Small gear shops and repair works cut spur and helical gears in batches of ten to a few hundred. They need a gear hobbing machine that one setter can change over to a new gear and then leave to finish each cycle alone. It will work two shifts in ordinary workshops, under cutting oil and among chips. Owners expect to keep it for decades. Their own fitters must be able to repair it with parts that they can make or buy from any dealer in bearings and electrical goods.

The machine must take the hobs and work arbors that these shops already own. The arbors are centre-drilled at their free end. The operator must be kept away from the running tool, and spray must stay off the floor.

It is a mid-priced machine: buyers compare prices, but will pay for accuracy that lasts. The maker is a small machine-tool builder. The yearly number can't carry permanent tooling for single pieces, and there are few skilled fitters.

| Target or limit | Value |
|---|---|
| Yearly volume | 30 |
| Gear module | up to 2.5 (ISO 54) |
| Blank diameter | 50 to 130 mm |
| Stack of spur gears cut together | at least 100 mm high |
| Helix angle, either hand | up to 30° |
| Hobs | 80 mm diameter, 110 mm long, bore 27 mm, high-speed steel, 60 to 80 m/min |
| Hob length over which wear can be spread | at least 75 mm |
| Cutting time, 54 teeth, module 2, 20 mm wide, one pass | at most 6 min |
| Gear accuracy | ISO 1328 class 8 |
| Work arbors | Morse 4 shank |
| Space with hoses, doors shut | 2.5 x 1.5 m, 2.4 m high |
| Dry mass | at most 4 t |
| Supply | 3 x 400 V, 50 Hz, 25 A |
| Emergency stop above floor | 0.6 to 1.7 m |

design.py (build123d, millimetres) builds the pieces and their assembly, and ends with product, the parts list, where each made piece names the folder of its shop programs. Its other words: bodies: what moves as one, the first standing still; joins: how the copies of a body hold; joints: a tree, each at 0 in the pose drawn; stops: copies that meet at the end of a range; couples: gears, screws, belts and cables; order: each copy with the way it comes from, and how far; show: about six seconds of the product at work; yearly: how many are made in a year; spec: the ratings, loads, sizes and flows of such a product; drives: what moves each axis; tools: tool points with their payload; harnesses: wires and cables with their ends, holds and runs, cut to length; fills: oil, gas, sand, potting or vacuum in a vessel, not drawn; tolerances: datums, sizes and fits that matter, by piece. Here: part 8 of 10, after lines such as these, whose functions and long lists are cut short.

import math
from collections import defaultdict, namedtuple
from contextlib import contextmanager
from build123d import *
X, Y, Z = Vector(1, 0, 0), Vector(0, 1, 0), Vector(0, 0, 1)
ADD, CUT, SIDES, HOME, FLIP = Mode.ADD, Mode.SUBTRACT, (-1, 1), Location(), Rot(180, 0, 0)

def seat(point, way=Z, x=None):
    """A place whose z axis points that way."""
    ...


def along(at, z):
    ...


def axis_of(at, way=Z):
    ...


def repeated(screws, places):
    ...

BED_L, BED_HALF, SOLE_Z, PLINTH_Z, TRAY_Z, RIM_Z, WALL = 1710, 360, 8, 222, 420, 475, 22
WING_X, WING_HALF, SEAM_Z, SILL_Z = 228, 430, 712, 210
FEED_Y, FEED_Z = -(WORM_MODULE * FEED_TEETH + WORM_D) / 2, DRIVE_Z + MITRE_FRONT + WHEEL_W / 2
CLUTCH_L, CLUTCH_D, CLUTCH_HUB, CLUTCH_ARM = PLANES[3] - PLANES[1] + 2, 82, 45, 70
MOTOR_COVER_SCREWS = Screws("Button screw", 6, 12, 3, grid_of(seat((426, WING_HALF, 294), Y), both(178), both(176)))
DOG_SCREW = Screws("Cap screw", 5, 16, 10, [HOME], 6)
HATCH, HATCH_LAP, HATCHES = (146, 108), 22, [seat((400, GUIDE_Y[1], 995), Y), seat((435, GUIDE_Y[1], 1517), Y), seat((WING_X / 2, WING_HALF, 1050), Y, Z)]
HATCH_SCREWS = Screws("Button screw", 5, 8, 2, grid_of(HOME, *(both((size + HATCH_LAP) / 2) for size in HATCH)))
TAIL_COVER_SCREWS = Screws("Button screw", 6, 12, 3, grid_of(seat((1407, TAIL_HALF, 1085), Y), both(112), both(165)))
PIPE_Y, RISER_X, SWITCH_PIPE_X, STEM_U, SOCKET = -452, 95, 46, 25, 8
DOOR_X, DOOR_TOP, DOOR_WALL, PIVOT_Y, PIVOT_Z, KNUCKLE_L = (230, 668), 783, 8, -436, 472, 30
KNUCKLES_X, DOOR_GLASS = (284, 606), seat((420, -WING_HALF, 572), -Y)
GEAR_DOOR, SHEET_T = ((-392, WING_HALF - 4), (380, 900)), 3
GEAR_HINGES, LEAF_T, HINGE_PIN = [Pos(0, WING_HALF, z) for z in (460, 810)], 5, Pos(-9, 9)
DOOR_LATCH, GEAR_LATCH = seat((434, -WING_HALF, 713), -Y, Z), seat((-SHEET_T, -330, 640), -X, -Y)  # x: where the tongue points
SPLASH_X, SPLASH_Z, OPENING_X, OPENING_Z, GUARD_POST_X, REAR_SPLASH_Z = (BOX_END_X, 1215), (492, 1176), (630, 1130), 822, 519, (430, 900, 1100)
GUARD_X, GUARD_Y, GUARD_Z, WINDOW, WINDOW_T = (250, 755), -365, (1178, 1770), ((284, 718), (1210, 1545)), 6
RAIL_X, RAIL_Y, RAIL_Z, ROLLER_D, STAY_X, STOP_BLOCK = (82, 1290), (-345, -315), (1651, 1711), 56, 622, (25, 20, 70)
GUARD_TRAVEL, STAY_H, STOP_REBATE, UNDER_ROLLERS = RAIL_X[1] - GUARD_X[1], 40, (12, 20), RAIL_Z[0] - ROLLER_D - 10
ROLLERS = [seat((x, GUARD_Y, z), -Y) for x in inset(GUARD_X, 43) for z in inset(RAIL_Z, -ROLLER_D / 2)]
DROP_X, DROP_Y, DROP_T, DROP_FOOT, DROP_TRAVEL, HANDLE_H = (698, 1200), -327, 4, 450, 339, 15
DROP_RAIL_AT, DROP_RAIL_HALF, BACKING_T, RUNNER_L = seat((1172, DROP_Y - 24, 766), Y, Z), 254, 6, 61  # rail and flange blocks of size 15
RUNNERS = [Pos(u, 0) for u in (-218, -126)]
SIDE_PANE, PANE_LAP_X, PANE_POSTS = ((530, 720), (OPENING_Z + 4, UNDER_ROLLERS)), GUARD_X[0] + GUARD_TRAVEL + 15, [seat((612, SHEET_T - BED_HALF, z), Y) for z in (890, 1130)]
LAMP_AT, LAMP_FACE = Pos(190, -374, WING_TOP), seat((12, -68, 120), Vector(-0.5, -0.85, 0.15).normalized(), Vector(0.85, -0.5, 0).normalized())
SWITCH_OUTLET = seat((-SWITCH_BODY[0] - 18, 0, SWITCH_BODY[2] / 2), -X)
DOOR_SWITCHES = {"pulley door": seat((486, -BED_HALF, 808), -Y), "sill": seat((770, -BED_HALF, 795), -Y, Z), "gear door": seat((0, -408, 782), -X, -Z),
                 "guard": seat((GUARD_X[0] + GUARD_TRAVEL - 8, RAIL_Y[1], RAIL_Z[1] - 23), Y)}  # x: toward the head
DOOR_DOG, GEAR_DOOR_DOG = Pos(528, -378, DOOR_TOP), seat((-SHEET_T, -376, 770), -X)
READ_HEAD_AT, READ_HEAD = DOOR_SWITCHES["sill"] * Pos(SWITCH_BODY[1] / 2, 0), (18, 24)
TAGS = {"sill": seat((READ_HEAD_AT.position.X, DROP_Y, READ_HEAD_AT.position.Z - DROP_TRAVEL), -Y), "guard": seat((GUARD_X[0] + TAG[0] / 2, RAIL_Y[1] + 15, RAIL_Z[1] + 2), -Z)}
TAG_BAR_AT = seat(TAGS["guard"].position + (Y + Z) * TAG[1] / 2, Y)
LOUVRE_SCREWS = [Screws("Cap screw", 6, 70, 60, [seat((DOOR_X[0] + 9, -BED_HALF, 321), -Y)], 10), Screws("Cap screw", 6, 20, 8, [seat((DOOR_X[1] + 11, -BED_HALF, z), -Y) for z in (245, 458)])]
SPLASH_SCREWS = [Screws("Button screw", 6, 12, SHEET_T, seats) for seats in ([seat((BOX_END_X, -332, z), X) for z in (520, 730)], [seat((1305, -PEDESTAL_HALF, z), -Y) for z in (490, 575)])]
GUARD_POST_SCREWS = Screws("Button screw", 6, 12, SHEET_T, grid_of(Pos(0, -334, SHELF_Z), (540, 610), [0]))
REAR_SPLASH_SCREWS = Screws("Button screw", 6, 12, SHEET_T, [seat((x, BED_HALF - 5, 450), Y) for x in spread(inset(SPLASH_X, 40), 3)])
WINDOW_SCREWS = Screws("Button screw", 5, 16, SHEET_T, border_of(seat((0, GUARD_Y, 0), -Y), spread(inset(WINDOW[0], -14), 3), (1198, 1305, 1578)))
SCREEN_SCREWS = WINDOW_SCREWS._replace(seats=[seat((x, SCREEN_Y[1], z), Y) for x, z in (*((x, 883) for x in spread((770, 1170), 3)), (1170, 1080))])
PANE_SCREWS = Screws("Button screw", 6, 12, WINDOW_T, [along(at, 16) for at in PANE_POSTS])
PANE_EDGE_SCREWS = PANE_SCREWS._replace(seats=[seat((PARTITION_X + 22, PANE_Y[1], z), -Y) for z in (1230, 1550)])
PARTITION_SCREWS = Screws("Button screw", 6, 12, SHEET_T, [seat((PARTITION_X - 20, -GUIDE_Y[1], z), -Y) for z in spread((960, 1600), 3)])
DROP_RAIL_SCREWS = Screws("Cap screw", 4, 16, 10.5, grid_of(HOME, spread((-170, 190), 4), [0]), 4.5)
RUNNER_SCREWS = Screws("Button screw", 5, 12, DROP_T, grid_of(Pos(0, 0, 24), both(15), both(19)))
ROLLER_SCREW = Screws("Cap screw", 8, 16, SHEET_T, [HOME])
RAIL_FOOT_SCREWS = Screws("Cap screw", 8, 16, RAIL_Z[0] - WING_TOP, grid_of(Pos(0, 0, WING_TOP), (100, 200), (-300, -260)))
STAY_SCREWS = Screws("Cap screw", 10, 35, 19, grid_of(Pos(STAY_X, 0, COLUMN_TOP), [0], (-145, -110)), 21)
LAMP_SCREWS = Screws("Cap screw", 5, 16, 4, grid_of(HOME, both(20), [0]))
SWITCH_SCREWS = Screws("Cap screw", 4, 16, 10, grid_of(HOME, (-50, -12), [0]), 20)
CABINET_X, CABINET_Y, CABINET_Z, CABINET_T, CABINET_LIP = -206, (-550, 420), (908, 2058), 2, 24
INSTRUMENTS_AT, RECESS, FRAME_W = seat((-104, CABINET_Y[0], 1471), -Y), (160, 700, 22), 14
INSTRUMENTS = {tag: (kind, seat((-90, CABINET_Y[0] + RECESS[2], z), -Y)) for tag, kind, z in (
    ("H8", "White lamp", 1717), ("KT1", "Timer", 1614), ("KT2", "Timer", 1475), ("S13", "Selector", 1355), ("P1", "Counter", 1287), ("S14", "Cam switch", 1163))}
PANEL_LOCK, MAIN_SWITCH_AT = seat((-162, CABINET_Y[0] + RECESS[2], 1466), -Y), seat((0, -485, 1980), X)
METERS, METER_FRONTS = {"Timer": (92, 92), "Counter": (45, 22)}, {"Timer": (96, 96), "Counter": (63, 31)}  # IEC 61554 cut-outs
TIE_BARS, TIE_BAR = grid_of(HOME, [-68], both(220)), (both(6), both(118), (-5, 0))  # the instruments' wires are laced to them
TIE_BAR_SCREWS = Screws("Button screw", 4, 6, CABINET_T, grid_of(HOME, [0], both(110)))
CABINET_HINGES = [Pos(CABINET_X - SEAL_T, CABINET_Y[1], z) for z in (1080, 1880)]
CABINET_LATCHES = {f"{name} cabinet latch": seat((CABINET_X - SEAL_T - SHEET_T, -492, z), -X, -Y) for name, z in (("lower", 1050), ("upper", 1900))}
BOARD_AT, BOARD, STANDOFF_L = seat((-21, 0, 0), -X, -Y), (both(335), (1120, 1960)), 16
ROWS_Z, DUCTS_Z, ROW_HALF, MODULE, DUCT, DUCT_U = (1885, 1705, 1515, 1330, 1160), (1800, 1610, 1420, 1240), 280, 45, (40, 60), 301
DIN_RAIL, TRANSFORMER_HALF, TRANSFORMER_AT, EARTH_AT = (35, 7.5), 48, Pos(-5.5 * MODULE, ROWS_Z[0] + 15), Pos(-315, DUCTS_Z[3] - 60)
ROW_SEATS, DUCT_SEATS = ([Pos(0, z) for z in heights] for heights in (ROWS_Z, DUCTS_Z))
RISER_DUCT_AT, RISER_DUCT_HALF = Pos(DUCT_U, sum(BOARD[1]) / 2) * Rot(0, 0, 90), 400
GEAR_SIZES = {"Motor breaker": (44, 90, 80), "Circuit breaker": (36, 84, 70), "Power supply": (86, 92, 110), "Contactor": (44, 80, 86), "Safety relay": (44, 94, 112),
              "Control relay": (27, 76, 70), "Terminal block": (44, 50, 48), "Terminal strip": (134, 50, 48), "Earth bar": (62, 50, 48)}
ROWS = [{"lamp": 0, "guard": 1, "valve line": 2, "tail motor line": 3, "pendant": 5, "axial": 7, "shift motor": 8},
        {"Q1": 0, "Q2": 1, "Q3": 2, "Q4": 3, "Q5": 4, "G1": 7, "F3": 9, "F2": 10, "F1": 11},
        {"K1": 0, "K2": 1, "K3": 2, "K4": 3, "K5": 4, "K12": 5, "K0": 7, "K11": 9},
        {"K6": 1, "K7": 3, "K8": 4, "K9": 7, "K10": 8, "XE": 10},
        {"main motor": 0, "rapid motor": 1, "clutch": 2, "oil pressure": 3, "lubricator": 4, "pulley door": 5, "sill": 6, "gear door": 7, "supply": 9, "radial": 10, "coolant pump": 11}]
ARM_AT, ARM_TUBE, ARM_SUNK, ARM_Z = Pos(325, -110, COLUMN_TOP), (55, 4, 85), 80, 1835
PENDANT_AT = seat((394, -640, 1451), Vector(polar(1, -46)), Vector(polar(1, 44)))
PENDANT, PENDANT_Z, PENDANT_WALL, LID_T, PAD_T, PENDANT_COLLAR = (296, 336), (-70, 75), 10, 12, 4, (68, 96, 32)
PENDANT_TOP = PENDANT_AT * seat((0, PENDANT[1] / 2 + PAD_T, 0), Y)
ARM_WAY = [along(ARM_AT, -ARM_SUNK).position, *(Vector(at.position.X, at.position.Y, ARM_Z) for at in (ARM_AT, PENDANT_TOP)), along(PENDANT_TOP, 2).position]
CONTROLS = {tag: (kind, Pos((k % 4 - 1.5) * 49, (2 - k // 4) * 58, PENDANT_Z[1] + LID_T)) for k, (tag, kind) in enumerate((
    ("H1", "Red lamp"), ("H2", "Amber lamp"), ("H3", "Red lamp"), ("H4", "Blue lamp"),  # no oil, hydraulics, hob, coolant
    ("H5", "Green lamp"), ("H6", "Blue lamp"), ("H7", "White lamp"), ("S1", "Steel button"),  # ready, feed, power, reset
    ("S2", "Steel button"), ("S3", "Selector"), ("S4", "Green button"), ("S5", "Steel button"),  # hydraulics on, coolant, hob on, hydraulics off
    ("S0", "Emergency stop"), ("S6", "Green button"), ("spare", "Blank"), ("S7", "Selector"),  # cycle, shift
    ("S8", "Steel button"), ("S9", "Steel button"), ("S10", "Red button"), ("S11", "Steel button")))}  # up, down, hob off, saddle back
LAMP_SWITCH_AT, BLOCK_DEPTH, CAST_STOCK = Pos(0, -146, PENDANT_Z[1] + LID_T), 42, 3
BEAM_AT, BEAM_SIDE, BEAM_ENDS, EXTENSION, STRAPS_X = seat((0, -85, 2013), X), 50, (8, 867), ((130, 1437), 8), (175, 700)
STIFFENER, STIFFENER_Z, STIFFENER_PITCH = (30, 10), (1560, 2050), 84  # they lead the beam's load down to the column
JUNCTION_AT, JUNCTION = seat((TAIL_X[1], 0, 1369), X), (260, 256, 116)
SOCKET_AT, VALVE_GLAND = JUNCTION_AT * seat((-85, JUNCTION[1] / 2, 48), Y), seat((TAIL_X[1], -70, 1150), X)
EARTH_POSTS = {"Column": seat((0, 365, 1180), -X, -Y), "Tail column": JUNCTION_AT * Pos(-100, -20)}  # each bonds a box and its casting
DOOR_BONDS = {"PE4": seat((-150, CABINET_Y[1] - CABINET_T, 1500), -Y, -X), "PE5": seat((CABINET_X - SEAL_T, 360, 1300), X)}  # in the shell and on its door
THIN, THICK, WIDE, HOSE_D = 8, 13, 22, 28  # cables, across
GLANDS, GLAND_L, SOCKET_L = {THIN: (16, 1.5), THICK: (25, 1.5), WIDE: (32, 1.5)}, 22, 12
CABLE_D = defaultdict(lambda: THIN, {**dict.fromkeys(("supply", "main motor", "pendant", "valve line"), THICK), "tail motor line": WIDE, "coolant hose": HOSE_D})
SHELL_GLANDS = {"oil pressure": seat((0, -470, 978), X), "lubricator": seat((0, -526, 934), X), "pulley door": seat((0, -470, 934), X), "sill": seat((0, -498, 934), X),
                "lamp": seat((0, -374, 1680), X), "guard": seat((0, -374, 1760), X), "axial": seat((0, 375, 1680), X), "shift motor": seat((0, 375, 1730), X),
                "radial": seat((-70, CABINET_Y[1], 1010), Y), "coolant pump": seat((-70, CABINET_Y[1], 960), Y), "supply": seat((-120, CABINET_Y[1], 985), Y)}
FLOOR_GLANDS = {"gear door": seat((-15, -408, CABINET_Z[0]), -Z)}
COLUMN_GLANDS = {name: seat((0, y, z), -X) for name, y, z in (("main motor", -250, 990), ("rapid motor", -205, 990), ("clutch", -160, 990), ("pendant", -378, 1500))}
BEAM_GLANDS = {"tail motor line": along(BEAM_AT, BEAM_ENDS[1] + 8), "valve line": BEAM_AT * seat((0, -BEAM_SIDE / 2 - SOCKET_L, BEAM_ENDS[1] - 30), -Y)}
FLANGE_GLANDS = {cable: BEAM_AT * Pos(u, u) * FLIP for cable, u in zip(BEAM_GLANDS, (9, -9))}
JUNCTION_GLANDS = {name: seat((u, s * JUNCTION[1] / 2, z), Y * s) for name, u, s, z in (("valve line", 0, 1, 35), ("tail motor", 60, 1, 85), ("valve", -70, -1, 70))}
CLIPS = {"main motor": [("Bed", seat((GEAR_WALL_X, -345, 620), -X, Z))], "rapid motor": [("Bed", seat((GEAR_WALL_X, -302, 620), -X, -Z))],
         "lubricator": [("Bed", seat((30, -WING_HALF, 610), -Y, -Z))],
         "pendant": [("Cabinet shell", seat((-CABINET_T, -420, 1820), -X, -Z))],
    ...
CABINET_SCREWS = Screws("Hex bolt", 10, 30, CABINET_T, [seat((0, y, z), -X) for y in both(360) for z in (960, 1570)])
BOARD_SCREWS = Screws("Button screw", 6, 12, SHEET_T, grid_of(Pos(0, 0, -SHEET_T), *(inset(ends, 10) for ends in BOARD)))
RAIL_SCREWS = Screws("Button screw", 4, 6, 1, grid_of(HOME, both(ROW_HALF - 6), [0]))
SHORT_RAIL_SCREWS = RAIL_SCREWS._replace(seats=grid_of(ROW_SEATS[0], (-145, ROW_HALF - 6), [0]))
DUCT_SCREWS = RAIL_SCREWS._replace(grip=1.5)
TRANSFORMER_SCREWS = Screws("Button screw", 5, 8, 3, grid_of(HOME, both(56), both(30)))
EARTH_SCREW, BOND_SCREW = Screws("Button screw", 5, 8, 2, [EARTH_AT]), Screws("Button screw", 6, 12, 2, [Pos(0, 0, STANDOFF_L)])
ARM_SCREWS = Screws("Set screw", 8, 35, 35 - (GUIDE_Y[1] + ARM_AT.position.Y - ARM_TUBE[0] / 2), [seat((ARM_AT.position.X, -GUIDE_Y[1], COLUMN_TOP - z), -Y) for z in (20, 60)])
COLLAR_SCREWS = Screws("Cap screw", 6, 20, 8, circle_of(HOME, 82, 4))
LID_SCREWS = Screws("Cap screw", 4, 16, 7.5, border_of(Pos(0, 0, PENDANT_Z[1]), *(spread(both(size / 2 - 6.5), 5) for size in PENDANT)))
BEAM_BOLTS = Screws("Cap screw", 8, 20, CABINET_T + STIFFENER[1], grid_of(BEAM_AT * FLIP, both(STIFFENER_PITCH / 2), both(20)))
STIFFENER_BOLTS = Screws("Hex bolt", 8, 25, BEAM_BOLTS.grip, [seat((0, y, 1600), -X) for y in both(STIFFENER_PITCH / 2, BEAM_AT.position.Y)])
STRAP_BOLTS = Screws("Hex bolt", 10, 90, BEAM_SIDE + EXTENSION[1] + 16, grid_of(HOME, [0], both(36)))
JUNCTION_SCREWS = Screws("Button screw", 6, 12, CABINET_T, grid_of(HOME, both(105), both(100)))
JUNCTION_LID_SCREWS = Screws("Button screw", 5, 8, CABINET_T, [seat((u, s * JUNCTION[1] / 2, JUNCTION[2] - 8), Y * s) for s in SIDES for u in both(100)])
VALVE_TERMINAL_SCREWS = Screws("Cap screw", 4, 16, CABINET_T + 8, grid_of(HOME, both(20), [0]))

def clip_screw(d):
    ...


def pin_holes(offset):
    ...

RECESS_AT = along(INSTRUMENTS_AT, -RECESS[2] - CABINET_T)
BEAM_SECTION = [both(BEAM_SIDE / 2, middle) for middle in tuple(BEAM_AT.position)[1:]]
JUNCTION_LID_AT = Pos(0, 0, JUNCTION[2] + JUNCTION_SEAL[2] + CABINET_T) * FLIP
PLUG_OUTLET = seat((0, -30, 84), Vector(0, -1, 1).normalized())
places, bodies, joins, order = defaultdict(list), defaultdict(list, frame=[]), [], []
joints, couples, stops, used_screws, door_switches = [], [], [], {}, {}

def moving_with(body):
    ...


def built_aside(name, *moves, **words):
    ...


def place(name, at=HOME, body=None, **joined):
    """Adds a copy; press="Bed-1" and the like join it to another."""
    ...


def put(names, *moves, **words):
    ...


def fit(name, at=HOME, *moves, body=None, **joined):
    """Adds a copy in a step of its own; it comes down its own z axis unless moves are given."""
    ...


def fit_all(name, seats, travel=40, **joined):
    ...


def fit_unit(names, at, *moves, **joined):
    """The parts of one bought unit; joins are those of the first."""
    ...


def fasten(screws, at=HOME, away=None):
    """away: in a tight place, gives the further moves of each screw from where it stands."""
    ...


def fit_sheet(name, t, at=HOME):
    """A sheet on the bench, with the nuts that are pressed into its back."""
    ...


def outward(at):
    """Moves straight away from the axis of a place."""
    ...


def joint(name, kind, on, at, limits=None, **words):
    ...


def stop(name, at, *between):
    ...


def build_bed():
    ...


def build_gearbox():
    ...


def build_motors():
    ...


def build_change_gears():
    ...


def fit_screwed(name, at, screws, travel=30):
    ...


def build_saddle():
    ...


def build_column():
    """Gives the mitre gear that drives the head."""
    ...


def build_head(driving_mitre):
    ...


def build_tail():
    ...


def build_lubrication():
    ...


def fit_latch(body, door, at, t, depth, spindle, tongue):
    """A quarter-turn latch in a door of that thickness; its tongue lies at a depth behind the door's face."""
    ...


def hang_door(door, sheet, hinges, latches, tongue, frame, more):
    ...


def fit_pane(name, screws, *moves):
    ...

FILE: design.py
def build_splash_guards():
    middle = sum(SPLASH_X) / 2
    with built_aside("splash guard", -Y * 250):
        splash = fit("Front splash guard")
        fit("Drip strip", HOME, -Y * 20, weld=splash)
        fit("Drip lip", Pos(middle, SHEET_T - BED_HALF), Y * 60, weld=splash)
        fit("Rail backing", DROP_RAIL_AT, weld=splash)
        fit("Stop block", Pos(OPENING_X[1] - 20, -BED_HALF, SPLASH_Z[1] + STOP_REBATE[1] - STOP_BLOCK[2]), -Y * 20, weld=splash)
        rail, *runners = put([place("Drop rail", DROP_RAIL_AT), *(place("Runner", DROP_RAIL_AT * at, "drop door") for at in RUNNERS)], Y * 40)
        fasten(DROP_RAIL_SCREWS, DROP_RAIL_AT)
    fasten(SPLASH_SCREWS[0], away=lambda _: [Y * 50, Z * 1400])
    fasten(SPLASH_SCREWS[1])
    with moving_with("drop door"):
        with built_aside("drop door", Y * 30, Z * 735, X * 62, Z * 20, -Y * 200):
            door = fit("Drop door")
            handle = fit("Sill strip", HOME, Z * 20, weld=door)
            fit("Switch tag", TAGS["sill"], glue=door)
        fasten(repeated(RUNNER_SCREWS, RUNNERS), DROP_RAIL_AT, lambda _: [Y * 20, Z * 1500])
    fit("Side pane", HOME, Z * 20, X * 200, -Y * 300)
    fasten(PANE_SCREWS, away=lambda _: [Y * 20, X * 300, -Y * 300])
    fasten(PANE_EDGE_SCREWS)
    joint("drop door", "slide", "frame", seat((DROP_RAIL_AT * RUNNERS[1] * Pos(0, 0, 8)).position), (0, DROP_TRAVEL), holds_by=[runners[0], rail])
    stop("drop door", 0, handle, splash)
    stop("drop door", DROP_TRAVEL, runners[1], rail)
    with built_aside("rear splash guard", Y * 260):
        fit("Drip lip", Pos(middle, BED_HALF - 5) * Rot(0, 0, 180), -Y * 30, weld=fit("Rear splash guard"))
        fit_pane("Rear screen", SCREEN_SCREWS, -Y * 20)
    fasten(REAR_SPLASH_SCREWS)

def build_guards():
    with built_aside("guard post", Z * 30):
        fit_all("Weld standoff", PANE_POSTS, weld=fit_sheet("Guard post", SHEET_T))
    fasten(GUARD_POST_SCREWS)
    fit("Partition", HOME, Z * 900)
    fasten(PARTITION_SCREWS)
    with built_aside("guard rail", Z * 60):
        rail = fit("Guard rail")
        fit("Rail foot", HOME, -Z * 20, weld=rail)
        fit("Rail stay", HOME, Y * 20, weld=rail)
        fit("Rail end", Pos(RAIL_X[0] - SHEET_T, 0), -X * 20, weld=rail)
        open_stop = fit("Stop block", Pos(GUARD_X[0] - STOP_BLOCK[0], RAIL_Y[1] - 5, RAIL_Z[1]), weld=rail)
    fasten(RAIL_FOOT_SCREWS)
    fasten(STAY_SCREWS)
    build_splash_guards()
    with built_aside("sliding guard", X * 1060), moving_with("guard"):
        guard = fit("Guard")
        fit("Guard handle", seat((GUARD_X[1] - 17, GUARD_Y - SHEET_T, 1399), -Y), weld=guard)
        bar = fit("Tag bar", TAG_BAR_AT, weld=guard)
        fit("Switch tag", TAGS["guard"], glue=bar)
        fit_pane("Window", WINDOW_SCREWS, Y * 20)
        fit_all("Guard roller", ROLLERS, -20)
        fasten(repeated(ROLLER_SCREW, ROLLERS))
    shut_stop = fit("Rail end", Pos(RAIL_X[1], 0), X * 20, weld=rail)
    put([place("Work lamp", LAMP_AT), place("Lamp glass", LAMP_AT * LAMP_FACE)], -Y * 100)
    fasten(LAMP_SCREWS, LAMP_AT)
    for door, at in DOOR_SWITCHES.items():
        parts = [place(name, at) for name in ("Door switch", "Switch head")]
        parts += [place("Read head", READ_HEAD_AT)] if door == "sill" else []
        door_switches[door] = put(parts, axis_of(at) * 30)[0]
        fasten(SWITCH_SCREWS, at)
    joint("guard", "slide", "frame", seat((sum(GUARD_X) / 2, sum(RAIL_Y) / 2, sum(RAIL_Z) / 2), X), (0, GUARD_TRAVEL), holds_by="hand")
    stop("guard", 0, bar, open_stop)
    stop("guard", GUARD_TRAVEL, guard, shut_stop)


def build_doors():
    fit_screwed("Motor cover", HOME, MOTOR_COVER_SCREWS)
    for at in HATCHES:
        fit_screwed("Hatch cover", at, HATCH_SCREWS)
    with moving_with("radial"):
        fit_screwed("Tail cover", HOME, TAIL_COVER_SCREWS)
    with built_aside("pulley door", -Z * 10, -Y * 100), moving_with("pulley door"):
        door = fit("Pulley door")
        fit("Oil sight glass", DOOR_GLASS)
        fit_screwed("Door tag", DOOR_DOG, DOG_SCREW)
        catch = fit_latch("pulley door latch", "pulley door", DOOR_LATCH, DOOR_WALL, WING_HALF - BED_HALF + 8, "Latch knob", "Long latch tongue")
    louvre = fit("Louvre cover", HOME, -Z * 4.5, -Y * 100)
    for screws in LOUVRE_SCREWS:
        fasten(screws)
    for at in pin_holes(-KNUCKLE_L):
        fit("Hinge pin", at, axis_of(at) * -70, press=louvre)
    joint("pulley door", "hinge", "frame", seat((sum(KNUCKLES_X) / 2, PIVOT_Y, PIVOT_Z), X), (0, 90), after={"pulley door latch": 90}, holds_by=[catch, "Bed-1"])
    stop("pulley door", 0, door, "Bed-1")
    stop("pulley door", 90, door, louvre)
    hang_door("gear door", "Gear door", GEAR_HINGES, {"gear door latch": GEAR_LATCH}, "Long latch tongue", "Bed-1", lambda leaf: fit_screwed("Door tag", GEAR_DOOR_DOG, DOG_SCREW))


grips = defaultdict(list)  # by cable: the glands and clips that hold it, from the cabinet outward
devices = {}  # by tag: the copy that is wired, and its place


def fit_glands(glands, wall=0, middle=None, d=None):
    """wall: the sheet behind which each has a lock nut, brought from the middle of the box; d: of cables that are not yet in their conduit."""
    for cable, at in glands.items():
        size = GLANDS[d or CABLE_D[cable]][0]
        grips[cable].append({"by": fit(f"Gland M{size}", at, axis_of(at) * 12), "at": along(at, 7).position, "along": axis_of(at)})
        if wall:
            fit(f"Gland nut M{size}", along(at, -wall) * FLIP, axis_of(at) * -9, middle - at.position)


def fit_earth_post(tag, at):
    fit("Earth post", along(at, CABINET_T), axis_of(at) * 220)
    fit_bond(tag, along(at, CABINET_T))


def fit_earth_stud(tag, sheet):
    fit("Weld standoff", DOOR_BONDS[tag], weld=sheet)
    fit_bond(tag, DOOR_BONDS[tag])


def fit_bond(tag, at):
    devices[tag] = fasten(BOND_SCREW, at, lambda _: [axis_of(at) * 10])[0], at * BOND_SCREW.seats[0]


def fit_control(tag, kind, at, t):
    if kind in METERS:
        dials = [place("Timer dial", along(at, 12))] if kind == "Timer" else []
        devices[tag] = put([place(kind, at), *dials], axis_of(at) * 80)[0], along(at, -70)
        fit(f"{kind} clip", at, axis_of(at) * -70, clamp=devices[tag][0])
    elif kind in ("Blank", "Lock"):
        fit(kind, at, axis_of(at) * 20)
        fit("Panel nut", along(at, -t) * FLIP, axis_of(at) * -15)
    else:
        if "switch" in kind:
            fit_unit(["Main switch bezel", kind] if kind == "Main switch" else [kind], at, axis_of(at) * 25)
        else:
            fit(kind, at, axis_of(at) * 15, press=fit("Bezel", at, axis_of(at) * 25))
        name, depth = ("Switch block", 70) if "switch" in kind else ("Contact block", BLOCK_DEPTH)
        devices[tag] = fit(name, along(at, -t), axis_of(at) * -20), along(at, -t - depth)


def gear_kind(tag):
    special = {"K0": "Safety relay", "K11": "Safety relay", "XE": "Earth bar", "pendant": "Terminal strip", **{f"K{k}": "Contactor" for k in (1, 2, 3, 4, 5, 12)}}
    return special.get(tag) or {"Q": "Motor breaker", "F": "Circuit breaker", "G": "Power supply", "K": "Control relay"}.get(tag[0], "Terminal block")


def build_board():
    fit("Mounting plate", BOARD_AT)
    for row, at in zip(ROWS, ROW_SEATS):
        rail = fit_screwed("Short DIN rail", BOARD_AT, SHORT_RAIL_SCREWS) if row is ROWS[0] else fit_screwed("DIN rail", BOARD_AT * at, RAIL_SCREWS)
        for tag, step in row.items():
            seat_at = BOARD_AT * at * Pos((5.5 - step) * MODULE, 0)
            devices[tag] = fit(gear_kind(tag), seat_at, -X * 15, snap=rail), seat_at
    for name, at in (*(("Wiring duct", at) for at in DUCT_SEATS), ("Riser duct", RISER_DUCT_AT)):
        fit_screwed(name, BOARD_AT * at, DUCT_SCREWS, 130)
    devices["T1"] = fit_screwed("Transformer", BOARD_AT * TRANSFORMER_AT, TRANSFORMER_SCREWS), BOARD_AT * TRANSFORMER_AT
    devices["PE"] = fasten(EARTH_SCREW, BOARD_AT)[0], BOARD_AT * EARTH_AT


def build_cabinet():
    with built_aside("cabinet", -X * 150):
        shell = fit_sheet("Cabinet shell", CABINET_T)
        for name, at, way in (("Instrument panel", RECESS_AT, Y), ("Instrument frame", INSTRUMENTS_AT, -Y), ("Cabinet floor", HOME, -Z), ("Cabinet roof", HOME, Z)):
            fit(name, at, way * 30, weld=shell)
        fit_all("Weld standoff", [along(BOARD_AT * at, -STANDOFF_L) for at in BOARD_SCREWS.seats], weld=shell)
        fit_earth_stud("PE4", shell)
        fit_all("Tie bar", [RECESS_AT * at for at in TIE_BARS], -20)
        fasten(repeated(TIE_BAR_SCREWS, TIE_BARS), RECESS_AT)
    fasten(CABINET_SCREWS)
    fit_earth_post("PE2", EARTH_POSTS["Column"])
    straps = [Pos(x, BEAM_AT.position.Y, BEAM_SECTION[1][0] - 8) for x in STRAPS_X]
    with built_aside("beam", X * 30):
        beam = fit("Beam")
        fit("Beam flange", HOME, -X * 20, weld=beam)
        fit("Beam end", HOME, X * 20, weld=beam)
        fit("Weld socket", BEAM_GLANDS["valve line"], weld=beam)
        fit_all("Beam strap", straps, -30, weld=beam)
    put([place("Beam stiffener", Pos(0, y)) for y in (0, STIFFENER_PITCH)], -X * 100, -Z * 30, -X * 120)
    fasten(STIFFENER_BOLTS)
    fasten(BEAM_BOLTS, away=lambda _: [-X * 20, -Z * 20])
    fit_glands(FLANGE_GLANDS, d=THIN)
    with built_aside("beam extension", Z * 60):
        fit_all("Beam strap", [along(at, STRAP_BOLTS.grip - 8) for at in straps], weld=fit("Beam extension"))
    fasten(repeated(STRAP_BOLTS, straps))
    fit_all("Nut M10", [at * FLIP for at in repeated(STRAP_BOLTS, straps).seats], 20)
    for glands, wall in ((SHELL_GLANDS, CABINET_T), (FLOOR_GLANDS, SHEET_T)):
        fit_glands(glands, wall, Vector(CABINET_X, 0, sum(CABINET_Z) / 2))
    fit_glands({cable: along(at, CABINET_T) for cable, at in COLUMN_GLANDS.items()} | BEAM_GLANDS)
    fit_control("", "Lock", PANEL_LOCK, CABINET_T)
    for tag, (kind, at) in (*INSTRUMENTS.items(), ("Q0", ("Main switch", MAIN_SWITCH_AT))):
        fit_control(tag, kind, at, CABINET_T)
    with built_aside("mounting plate", -X * 220):
        build_board()
    fasten(BOARD_SCREWS, BOARD_AT)


def build_pendant():
    with built_aside("pendant arm", Z * 90, X * 200, -Y * 80, Z * 300):
        arm = fit("Pendant arm")
        fit("Pendant collar", PENDANT_TOP, -Z * 40, weld=arm)
    fasten(ARM_SCREWS, away=lambda _: [X * 100, Z * 500])
    with built_aside("pendant box", -Z * 40):
        fit("Pendant box", PENDANT_AT)
        fit_glands({"pendant": PENDANT_TOP})
    fasten(COLLAR_SCREWS, PENDANT_TOP, outward(PENDANT_TOP))


def fit_pendant_lid():
    with built_aside("pendant lid", axis_of(PENDANT_AT) * 60):
        fit("Pendant lid", PENDANT_AT)
        for tag, (kind, at) in CONTROLS.items():
            fit_control(tag, kind, PENDANT_AT * at, LID_T / 2)
        devices["S12"] = fit("Lamp switch", PENDANT_AT * LAMP_SWITCH_AT), along(PENDANT_AT * LAMP_SWITCH_AT, -30)
    fasten(LID_SCREWS, PENDANT_AT)


def build_cable_ways():
    with moving_with("radial"):
        with built_aside("junction box", X * 30):
            box = fit_sheet("Junction box", CABINET_T, JUNCTION_AT)
            for at in (JUNCTION_AT, JUNCTION_AT * Rot(0, 0, 180)):
                fit("Junction box side", at, axis_of(at, X) * 20, weld=box)
        fasten(JUNCTION_SCREWS, JUNCTION_AT)
        fit_earth_post("PE3", EARTH_POSTS["Tail column"])
        fit_screwed("Valve terminal", JUNCTION_AT, VALVE_TERMINAL_SCREWS)
        fit_glands({cable: JUNCTION_AT * at for cable, at in JUNCTION_GLANDS.items()}, CABINET_T, along(JUNCTION_AT, JUNCTION[2]).position)
        fit_glands({"valve": VALVE_GLAND})
        fit_unit(["Tail socket", "Tail plug"], SOCKET_AT, Z * 20)
        fit("Gland nut M25", along(SOCKET_AT, -CABINET_T) * FLIP, -Z * 15)
    for cable, clips in CLIPS.items():
        d = CABLE_D[cable]
        for _, at in clips:
            grips[cable].append({"by": fit_screwed(f"Clip {d}", at, clip_screw(d), 15), "at": along(at, d / 2 + 2).position, "along": axis_of(at, X)})


def line_cabinet_door(leaf):
    fit("Door seal", HOME, X * 60, glue=leaf)
    fit_earth_stud("PE5", leaf)


def close_up():
    """What is fitted once the wires are laid."""
    fit_pendant_lid()
    for k, at in enumerate(DUCT_SEATS, 1):
        fit("Duct cover", BOARD_AT * at, -X * 150, clamp=f"Wiring duct-{k}")
    fit("Riser duct cover", BOARD_AT * RISER_DUCT_AT, -X * 150, clamp="Riser duct-1")
    with moving_with("radial"):
        with built_aside("junction box lid", X * 30):
            fit("Junction box seal", JUNCTION_AT * JUNCTION_LID_AT, glue=fit("Junction box lid", JUNCTION_AT * JUNCTION_LID_AT))
        for at in JUNCTION_LID_SCREWS.seats:
            fasten(JUNCTION_LID_SCREWS._replace(seats=[at]), JUNCTION_AT)
    hang_door("cabinet door", "Cabinet door", CABINET_HINGES, CABINET_LATCHES, "Cranked latch tongue", "Cabinet shell-1", line_cabinet_door)
    build_doors()


build_bed()
build_gearbox()
build_motors()
build_change_gears()
build_saddle()
build_head(build_column())
with moving_with("radial"):
    build_tail()
build_lubrication()
build_guards()
build_cabinet()
build_pendant()
build_cable_ways()
LAST_BEFORE_WIRING = order[-1]["put"][0]
close_up()

# -------------------- wiring and hoses
def mains(n):
    """The nets of one phase. Breakers and contactors: Q1 and K1 hob, Q2 and K2 hydraulics, Q3 and K3 coolant, Q4, K4 and K5 rapid traverse, Q5 lubricator.
    K12 is a second break for hob and rapid traverse."""
    a, b = 2 * n - 1, 2 * n
    return {f"{name}{n}": (f"{size} mm2 black", amps, pins) for name, size, amps, pins in (
        ("L", 4, 16, f"supply.{n}, Q0.{a}"), ("1L", 4, 16, f"Q0.{b}, Q2.{a}, Q3.{a}, K12.{a}" + f", F1.{a}" * (n < 3)),
        ("13L", 4, 12.4, f"K12.{b}, Q4.{a}, Q1.{a}"),
        ("2L", 2.5, 11, f"Q1.{b}, K1.{a}"), ("3L", 2.5, 11, f"K1.{b}, S14.{a}"), ("4L", 2.5, 11, f"S14.{b}, main motor.{n}"),
        ("5L", 1.5, 3.8, f"Q2.{b}, K2.{a}"), ("6L", 1.5, 3.8, f"K2.{b}, Q5.{a}, tail motor line.{n}"), ("7L", 1.5, 0.4, f"Q5.{b}, lubricator.{n}"),
        ("8L", 1.5, 0.6, f"Q3.{b}, K3.{a}"), ("9L", 1.5, 0.6, f"K3.{b}, coolant pump.{n}"),
        ("10L", 1.5, 1.4, f"Q4.{b}, K4.{a}, K5.{a}"), ("11L", 1.5, 1.4, f"K5.{8 - b}, K4.{b}, rapid motor.{n}"))}


# The 24 V nets: amps, and the pins that each links. A name in small letters is the terminal block of that cable.
CONTROL = {
    "+24V": (5, "guard.6, G1.2, K0.23, K11.A1, K0.A1, K12.21, K0.13, H8.1, pulley door.6, sill.6, gear door.6, H7.1, S1.3, S12.1"),
    "0V": (5, "lamp.2, guard.3, valve line.2, axial.3, H8.2, KT1.A2, G1.4, KT2.A2, K1.A2, K2.A2, K3.A2, K4.A2, K5.A2, K12.A2, K0.A2, K11.A2, P1.2, K6.A2, clutch.2, K7.A2, K8.A2, "
              "rapid motor.6, pulley door.3, sill.3, gear door.3, radial.3, K9.A2, K10.A2, K9.12, K10.12, H1.2, H2.2, H3.2, H4.2, H7.2, H6.2, H5.2"),
    # Emergency stop and the service doors lie in both channels of safety relay K0, which cuts all drives. It resets only if K2, K1 and K12 have dropped.
    "STOP1": (0.1, "K0.S11, S0.11"), "STOP2": (0.1, "S0.12, pulley door.1"), "STOP3": (0.1, "pulley door.2, gear door.1"), "STOP4": (0.1, "gear door.2, K0.S12"),
    "STOP5": (0.1, "K0.S21, S0.21"), "STOP6": (0.1, "S0.22, pulley door.4"), "STOP7": (0.1, "pulley door.5, gear door.4"), "STOP8": (0.1, "gear door.5, K0.S22"),
    "RESET1": (0.1, "S1.4, K1.31"), "RESET2": (0.1, "K1.32, K2.22"), "RESET3": (0.1, "K2.21, K12.31"), "RESET": (0.1, "K12.32, K0.S34"),
    "SAFE": (4, "axial.1, KT1.25, K4.13, K5.13, K0.14, F3.1, radial.1, H5.1, S3.3, S5.1"),
    # Sliding guard and drop door lie in both channels of K11, which cuts hob, saddle, rapid traverse and shift; the tail centre keeps its pressure for loading.
    # It pulls in again only if K12, K1, K4 and K5 have dropped.
    "WORK1": (0.1, "K11.S11, guard.1"), "WORK2": (0.1, "guard.2, sill.1"), "WORK3": (0.1, "sill.2, K11.S12"),
    "WORK4": (0.1, "K11.S21, guard.4"), "WORK5": (0.1, "guard.5, sill.4"), "WORK6": (0.1, "sill.5, K11.S22"),
    "CHECK1": (0.1, "K12.22, K5.32"), "CHECK2": (0.1, "K5.31, K4.31"), "CHECK3": (0.1, "K4.32, K1.22"), "CHECK": (0.1, "K1.21, K11.S34"),
    "DRIVES1": (0.2, "K0.24, K11.34"), "DRIVES": (0.2, "K11.33, K12.A1"),
    # The hob runs only with oil pressure, both work doors shut and its breaker in.
    "PUMP1": (2.7, "S5.2, S2.3, K2.13"), "PUMP": (2.7, "H2.1, S2.4, KT1.15, K2.A1, K2.14, oil pressure.1"),
    "DRY": (0.1, "oil pressure.2, H1.1"), "OIL": (1.5, "oil pressure.3, Q1.13"), "READY": (1.5, "Q1.14, K11.13"), "SHUT": (1.5, "K1.43, K11.14, S13.14, S10.1, S11.3"),
    "HOB1": (0.2, "S4.3, S10.2, K1.13"), "HOB": (0.2, "H3.1, S4.4, K1.A1, K1.14"), "COOL": (0.2, "H4.1, S3.4, K3.A1"),
    # S13 chooses downward feed, setting or upward feed. In setting, S6 and S11 inch the saddle while they are held, also with the hob standing; the throttles make it creep.
    # In the cycle, K6 holds the saddle on its depth stop. After KT1's dwell the clutch feeds to the dog that S13 has chosen, and KT2 sends the saddle back.
    # Both solenoids lie behind K11, so the saddle stands while a work door is open. S14 only reverses the hob.
    "SADDLE": (1.3, "K1.44, S13.11, S6.3"), "AUTO": (1.3, "S13.12, K6.11"), "OUT": (1.3, "valve line.3, K6.12, S11.4"),
    "IN1": (1.3, "S6.4, S11.1, K6.14"), "IN2": (1.3, "S11.2, KT2.15"), "IN": (1.3, "valve line.1, KT2.16, K6.A1"),
    "DEPTH1": (0.1, "radial.2, K6.24"), "DEPTH": (0.1, "K6.21, KT1.A1"), "FEED1": (0.9, "KT1.18, S13.21"), "SINK": (0.9, "S13.24, K7.31"), "RISE": (0.9, "S13.22, K8.31"),
    "FEED": (0.9, "H6.1, clutch.1, K7.32, K8.32"), "END": (0.1, "K8.34, K7.34, P1.1, KT2.A1"),
    "LOW": (0.1, "axial.2, K7.A1"), "HIGH": (0.1, "axial.4, K8.A1"),
    # Rapid traverse and hob shift work only with the saddle back and the work doors shut.
    "BACK1": (0.3, "radial.4, K11.23"), "BACK": (0.3, "K11.24, S7.3, S9.3, S8.3"),
    "UP1": (0.2, "S8.4, K8.21"), "UP2": (0.2, "K8.22, K5.21"), "UP": (0.2, "K5.22, K4.A1"),
    "DOWN1": (0.2, "S9.4, K7.21"), "DOWN2": (0.2, "K7.22, K4.21"), "DOWN": (0.2, "K4.22, K5.A1"),
    # The rapid motor turns with the feed worm, so its brake lifts for the feed as well as for the rapid traverse.
    "BRAKE": (0.9, "KT1.28, K4.14, K5.14, rapid motor.5"),
    "FRONT": (0.1, "S7.4, K9.A1"), "REAR": (0.1, "S7.2, K10.A1"), "SHIFT": (1.3, "F3.2, K10.14, K9.14"), "SHIFT1": (1.3, "K9.11, shift motor.1"), "SHIFT2": (1.3, "K10.11, shift motor.2"),
    "LIGHT": (0.9, "S12.2, lamp.1")}
NETS = {**mains(1), **mains(2), **mains(3),
        **{name: ("1.5 mm2 red", 0.7, pins) for name, pins in (("12L1", "F1.2, T1.1"), ("12L2", "F1.4, T1.2"), ("230L1", "T1.3, F2.1"), ("230L", "F2.2, G1.1"), ("230N", "T1.4, G1.3"))},
        "PE": ("4 mm2 green-yellow", 0, "tail motor line.4, G1.5, T1.5, main motor.4, rapid motor.4, lubricator.4, coolant pump.4, supply.4, PE.1, PE2.1"),
        **{name: ("0.75 mm2 blue", *words) for name, words in CONTROL.items()}}
PINS = {net: [tuple(pin.split(".")) for pin in pins.split(", ")] for net, (_, _, pins) in NETS.items()}
IN_PENDANT = [*CONTROLS, "S12"]
PENDANT_CORES = {net: str(k) for k, net in enumerate((net for net, pins in PINS.items() if any(tag in IN_PENDANT for tag, _ in pins)), 1)}
WIRE_HEIGHT, PIN_PITCH, FERRULE_L, RING_L, PENDANT_AMPS = 33, 5, 5, 13, 3
WIDE_CONDUIT, THIN_CONDUIT = {"cover": "conduit 17"}, {"cover": "conduit 10"}
harnesses = []


def length_of(points):
    return sum((b - a).length for a, b in zip(points, points[1:]))


def bend_ends(corners, r):
    return [corner + (neighbour - corner).normalized() * r for k, corner in enumerate(corners[1:-1]) for neighbour in corners[k:k + 3:2]]


def new_harness(name):
    harnesses.append({"name": name.capitalize(), "after": LAST_BEFORE_WIRING, "ends": {}, "holds": {}, "runs": [], "wires": [], "cables": []})
    return harnesses[-1]


def wire_end(copy, at, by="ferrule", **words):
    """The wires leave along the place's z axis, and stand in a row along its x axis."""
    return {"on": copy, "by": by, "at": at.position, "out": axis_of(at), "row": axis_of(at, X), "pitch": PIN_PITCH, **words}


def terminals(tag, side):
    """The upper (1) or lower (-1) terminals of what stands on the mounting plate, or (0) those behind a control."""
    copy, at = devices[tag]
    if tag.startswith("PE"):
        return wire_end(copy, at * seat((0, 0, 0), Y, Z), "ring M5" if tag == "PE" else "ring M6")
    half = TRANSFORMER_HALF if tag == "T1" else GEAR_SIZES[gear_kind(tag)][1] / 2
    return wire_end(copy, at * (seat((0, side * half, WIRE_HEIGHT), Y * side) if side else FLIP))


def side_of(tag, pin="1"):
    """Odd pins lie on top and even ones below; terminal blocks turn their inner side to the nearest duct."""
    if tag in (*IN_PENDANT, *INSTRUMENTS, "Q0"):
        return 0
    return -1 if tag in (*ROWS[0], "T1") else 1 if tag in ROWS[-1] or int(pin[-1]) % 2 else -1


def link(harness, net, pins, size, first=()):
    """Wires from each pin to the next."""
    names = list(first)
    for tag, pin in pins:
        end = tag + ("", " top", " bottom")[side_of(tag, pin)]
        harness["ends"][end] = terminals(tag, side_of(tag, pin))
        names.append(f"{end}.{pin}")
    harness["wires"] += [[net, a, b, size, NETS[net][1]] for a, b in zip(names, names[1:])]


def gather(harness, stations, way, **words):
    """Leads a bundle past stations (point, branches); a branch is the name of an end or breakout and the points after it. Gives the bundle as a branch."""
    bundle = []
    for point, branches in stations:
        bundle = [[*branch, point] for branch in bundle + branches]
        if len(bundle) > 1:
            hold = f"breakout {len(harness['holds']) + 1}"
            harness["holds"][hold] = {"at": point, "along": way}
            for start, *points in bundle:
                end = harness["ends"].get(start)
                corners = [(end or harness["holds"][start])["at"], *points]
                length = length_of(corners) - (RING_L if start.startswith("PE") else FERRULE_L) * bool(end and "out" in end)
                harness["runs"].append({"via": [start, math.ceil(length), *points[:-1], hold], "dressed": True, **(words if not end and harness["holds"][start]["along"] == way else {})})
            bundle = [[hold]]
    return bundle


def wire_cabinet():
    harness = new_harness("cabinet")
    for net, pins in PINS.items():
        if net != "PE":
            link(harness, net, [("pendant", PENDANT_CORES.get(net))] * (net in PENDANT_CORES) + [pin for pin in pins if pin[0] not in IN_PENDANT], NETS[net][0])
    # Each earth wire has its own way on the bar, and so have the bonds of the transformer's secondary and of 0 V.
    for k, (net, pin) in enumerate([*(("PE", pin) for pin in PINS["PE"]), ("230N>PE", ("T1", "4")), ("0V>PE", ("G1", "6"))], 1):
        link(harness, "PE", [pin, ("XE", str(k))], "1.5 mm2 green-yellow" if pin[0] in ("G1", "T1") else NETS["PE"][0])
        harness["wires"][-1][0] = net
    x = along(BOARD_AT, WIRE_HEIGHT).position.X
    in_duct, in_riser = defaultdict(lambda: defaultdict(list)), defaultdict(list)
    for name, end in harness["ends"].items():
        at, z = end["at"], min(DUCTS_Z, key=lambda z: abs(z - end["at"].Z))
        if name == "Q0":
            in_riser[z].append([name, at - X * 45, Vector(at.X - 45, -DUCT_U - 70, at.Z + 25), Vector(x, -DUCT_U, at.Z + 10)])
        elif name in INSTRUMENTS:
            in_riser[z].append([name, at + Y * 30, Vector(x, -DUCT_U - 45, z)])
        elif at.Y > ROW_HALF:
            in_duct[z][ROW_HALF - 10].append([name, Vector(x, ROW_HALF + 35, z)])
        else:
            in_duct[z][round(at.Y, 1)].append([name])
    for k, z in enumerate(DUCTS_Z, 1):
        in_riser[z] += gather(harness, [(Vector(x, y, z), in_duct[z][y]) for y in sorted(in_duct[z], reverse=True)], Y, **{"in": f"Wiring duct-{k}"})
    gather(harness, [(Vector(x, -DUCT_U, z), in_riser[z]) for z in DUCTS_Z], Z, **{"in": "Riser duct-1"})


def lay_cable(name, kind, end, *stretches, start=None, cores=None, d=None):
    """A cable from its terminal block through its glands and clips; each stretch is a free length and the points that it passes, and may begin with how it is laid."""
    harness = new_harness(name)
    harness["ends"] = {"start": start or terminals(name, -side_of(name)), "end": end}
    harness["holds"] = {f"hold {k}": grip for k, grip in enumerate(grips[name], 1)}
    stations = ["start", *harness["holds"], "end"]
    for a, b, stretch in zip(stations[:-1], stations[1:], stretches, strict=True):
        words, *way = stretch if isinstance(stretch[0], dict) else ({}, *stretch)
        harness["runs"].append({"via": [a, *way, b], **words})
    cores = cores_of(name) if cores is None else cores
    harness["cables"] = [{"kind": kind, "d": d or CABLE_D[name], "from": "start", "to": "end",
                          "cores": [[net, pin, pin, "green-yellow" if net == "PE" else "black", NETS[net][1]] for net, pin in cores.items()]}]
    return harness


def cores_of(cable):
    return {net: pin for net, pins in PINS.items() for tag, pin in pins if tag == cable}


def wire_pendant():
    on_pendant = lambda x, y: (PENDANT_AT * Pos(x, y)).position
    strip = {"by": "strip", "at": on_pendant(0, 150), "along": -Z}
    grips["pendant"].insert(0, grips["pendant"].pop())  # its clip comes before its glands
    harness = lay_cable("pendant", f"{len(PENDANT_CORES)}x0.5 cable", strip, (625, (-70, -35, 1980), (-105, -130, 2000), (-85, -340, 1990), (-15, -420, 1910)), (430, (-20, -420, 1720), (-105, -385, 1560), (-70, -378, 1502)),
                        (1480, (70, -360, 1500), (120, -200, 1505), (200, -112, 1505), (290, -110, 1515), ARM_WAY[0], *bend_ends(ARM_WAY, ARM_TUBE[2])), (29,), cores=PENDANT_CORES)
    rows = defaultdict(list)
    for net, core in PENDANT_CORES.items():
        link(harness, net, [pin for pin in PINS[net] if pin[0] in IN_PENDANT], "0.5 mm2 black", [f"end.{core}"])
    for tag, (_, at) in (*CONTROLS.items(), ("S12", ("", LAMP_SWITCH_AT))):
        if tag in harness["ends"]:
            rows[max(at.position.Y, CONTROLS["S8"][1].position.Y)].append([tag, on_pendant(at.position.X, at.position.Y)])
    rows[max(rows)].append(["end"])
    for wire in harness["wires"] + harness["cables"][0]["cores"]:  # only a branch of each supply net comes here
        wire[-1] = min(wire[-1], PENDANT_AMPS)
    gather(harness, [(on_pendant(0, y), branches) for y, branches in rows.items()], Z, cover="ties")

def wire_machine():
    lead = lambda copy, point, way: wire_end(copy, seat(point, way), "lead", pitch=1)
    box = lambda copy, point, way: wire_end(copy, seat(point, way), "screw", pitch=2)
    door = {name: wire_end(door_switches[name], at * SWITCH_OUTLET, "screw", pitch=2) for name, at in DOOR_SWITCHES.items()}
    motor, switch, pair = "4x1.5 grey cable", "6x0.75 grey cable", "2x0.75 cable"
    lay_cable("supply", "4x4 blue cable", {"by": "open", "at": (-60, 760, 8), "out": -Y}, (360, (-60, 165, 1060), (-105, 280, 990)), (1170, (-110, 540, 940), (-70, 590, 600), (-60, 610, 100)))
    # Down through the column to the drives
    lay_cable("main motor", "4x2.5 cable", lead("Main motor-1", (370, -150, 410), -X), (180, (-64, -249, 1080), (-78, -250, 1030), (-62, -250, 995)),
              (490, (50, -252, 982), (100, -270, 930), (125, -290, 850), (195, -340, 720)), (485, (195, -342, 530), (160, -270, 445), (190, -205, 434), (240, -195, 432), (310, -158, 415)))
    lay_cable("rapid motor", "6x1 grey cable", box("Rapid motor-1", (314, -205, 600), -Z), (180, (-62, -204, 1030)),
              (480, (45, -208, 985), (90, -230, 930), (120, -260, 850), (195, -302, 720)), (460, (205, -298, 530), (175, -250, 465), (200, -208, 455), (255, -205, 457), (305, -205, 500)))
    lay_cable("clutch", pair, lead("Clutch coil-1", (141, FEED_Y - CLUTCH_D / 2, FEED_Z), -Y), (180, (-62, -159, 1030)),
              (500, (45, -165, 985), (110, -205, 945), (135, -212, 880), (141, -200, 740), (141, -150, 680)))
    # Along the front
    grips["oil pressure"].append({"tie": "Switch pipe-1", "at": (SWITCH_PIPE_X + 6, PIPE_Y - 6, 1140), "along": Z})
    lay_cable("oil pressure", "3x0.75 grey cable", box("Pressure switch-1", (58, -470, 1509), -Z), (535, (-65, -120, 1070), (-125, -230, 1010), (-115, -420, 980), (-55, -468, 978)),
              (195, (55, -470, 992), (60, -464, 1070)), (372, (57, -468, 1400)))
    lay_cable("lubricator", motor, box("Lubricator-1", (126, -500, 530), -X), (670, (-65, -75, 1060), (-140, -200, 960), (-130, -460, 934), (-55, -524, 934)),
              (380, (55, -524, 920), (50, -495, 780), (30, -442, 670)), (180, (35, -448, 555), (75, -495, 530)))
    lay_cable("pulley door", switch, door["pulley door"], (645, (-62, -30, 1060), (-120, -160, 950), (-105, -420, 934), (-50, -468, 934)),
              (445, (100, -472, 930), (200, -468, 925), (280, -420, 865), (340, -378, 805)))
    lay_cable("sill", switch, door["sill"], (725, (-62, 15, 1060), (-130, -120, 945), (-118, -440, 934), (-52, -496, 934)),
              (680, (100, -498, 934), (220, -475, 932), (330, -400, 835), (400, -375, 838), (470, -367, 852)), (300, (675, -368, 838), (715, -372, 775), (708, -375, 690), (742, -375, 660)))
    lay_cable("gear door", switch, door["gear door"], (725, (-65, 60, 1070), (-150, -60, 1010), (-140, -330, 1030), (-55, -400, 1020), (-20, -408, 965)), (29,))
    # Along the back
    lay_cable("radial", "4x0.75 cable", box("Limit switch-1", (1220, 212, 592), X), (300, (-54, 208, 1070), (-65, 280, 1015)), (320, (-55, 480, 1003), (20, 480, 935), (90, 440, 902)),
              (1210, (200, 440, 860), (208, 440, 200), (260, 440, 98)), (590, (705, 432, 100), (800, 372, 160), (1100, 367, 190)),
              (585, (1240, 370, 235), (1255, 380, 480), (1280, 295, 560), (1268, 220, 590)))
    lay_cable("coolant pump", motor, box("Coolant pump-1", (1530, 272, 562), -X), (300, (-55, 252, 1050), (-68, 320, 965)), (300, (-55, 480, 955), (40, 475, 940), (105, 440, 900)),
              (1230, (112, 440, 200), (170, 440, 64)), (680, (705, 432, 65), (800, 372, 120), (1200, 367, 150)), (630, (1400, 370, 200), (1460, 375, 500), (1450, 320, 555), (1475, 275, 562)))
    # Over the top
    lay_cable("lamp", pair, lead("Work lamp-1", (182, -374, 1665), -X), (470, (-50, -258, 1962), (-35, -340, 1962), (-40, -395, 1880), (-48, -385, 1725)), (180, (90, -378, 1672)))
    lay_cable("guard", switch, door["guard"], (450, (-50, -212, 1970), (-30, -320, 1985), (-40, -368, 1900), (-45, -372, 1795)), (305, (58, -362, 1755), (72, -290, 1725), (92, -212, 1662)),
              (556, (240, -205, 1660), (420, -275, 1682), (590, -300, 1688), (640, -300, 1688)))
    lay_cable("axial", "4x0.75 cable", box("Limit switch-2", (512, 182, 1160), -X), (680, (-53, 78, 1975), (-50, 220, 2005), (-48, 375, 1955), (-55, 390, 1730)),
              (195, (70, 360, 1670), (115, 308, 1653)), (425, (255, 288, 1642), (315, 200, 1520), (330, 168, 1420)), (315, (342, 170, 1230), (420, 180, 1163)))
    lay_cable("shift motor", "2x0.75 robot cable", lead("Shift motor-1", (776, 365, 1167), Z), (550, (-53, 122, 1965), (-50, 230, 1988), (-45, 355, 1945), (-45, 368, 1775)),
              (195, (68, 370, 1715), (120, 352, 1657)), (355, (262, 335, 1650), (330, 215, 1632), (385, 170, 1625)),
              (1040, (540, 195, 1650), (650, 290, 1780), (780, 375, 1680), (780, 380, 1300)))
    # Through the beam and in loops of conduit to the tail column
    plug = wire_end("Tail socket-1", SOCKET_AT * PLUG_OUTLET, "heavy-duty", drawn="Tail plug-1", amps=16)
    valve_top, valve_bottom = (wire_end("Valve terminal-1", JUNCTION_AT * seat((0, 20 * s, 35), Y * s)) for s in (1, -1))
    grips["tail motor line"].append({"tie": "Beam extension-1", "at": (EXTENSION[0][1] - 10, BEAM_SECTION[0][0] - 12, 2030), "along": (1, 0, 0.3)})
    lay_cable("tail motor line", "4x1.5 robot cable", plug, (180, (-68, -100, 1985), (-58, -78, 2020)), (891,), (WIDE_CONDUIT, 565, (1000, -95, 1990), (1163, -120, 1960)),
              (WIDE_CONDUIT, 1030, (1700, -120, 2070), (1917, -95, 1980), (1967, -85, 1863), (1892, -85, 1738)), d=THIN)
    lay_cable("valve line", "3x0.75 robot cable", valve_top, (185, (-65, -145, 1975), (-60, -98, 2003)), (884, (400, -98, 2003), (740, -99, 2022), (812, -96, 2020), (835, -87, 1995)),
              (THIN_CONDUIT, 1160, (880, -190, 2005), (1204, -170, 1930), (1451, -150, 1793), (1600, -110, 1720), (1635, -10, 1620)), (114,), d=THIN)
    lay_cable("tail motor", motor, box("Hydraulic motor-1", (1594, 0, 1889), Z), (290, (1655, -75, 1430), (1678, -5, 1402), (1685, 52, 1435)),
              (780, (1700, 60, 1558), (1742, 56, 1545), (1775, 50, 1481), (1818, 45, 1525), (1724, 25, 1750), (1650, 5, 1930), (1608, 0, 1938)),
              start=box("Tail socket-1", along(SOCKET_AT, -12).position, -Z), cores=cores_of("tail motor line"))
    lay_cable("valve", "3x0.75 cable", box("Infeed valve-1", (1480, -113, 1075), X), (145,), (135, (1660, -70, 1165)), (165,), start=valve_bottom, cores=cores_of("valve line"))
    bond("tail earth", box("Tail socket-1", along(SOCKET_AT, -12).position - Y * 9, -Z), terminals("PE3", 0), 135)
    del bond("door earth", terminals("PE4", 0), terminals("PE5", 0), 250, (-120, 340, 1390))["after"]  # it is laid last of all


def bond(name, start, end, *stretch):
    harness = new_harness(name)
    harness.update(ends={"start": start, "end": end}, runs=[["start", *stretch, "end"]], wires=[["PE", "start.1", "end.1", "2.5 mm2 flex green-yellow", 0]])
    return harness


def lay_hose(name, d, start, end, *stretch):
    """One length from fitting to fitting."""
    lay_cable(name, f"black hose {d}x{d // 2}", end, stretch, start=start, d=d)
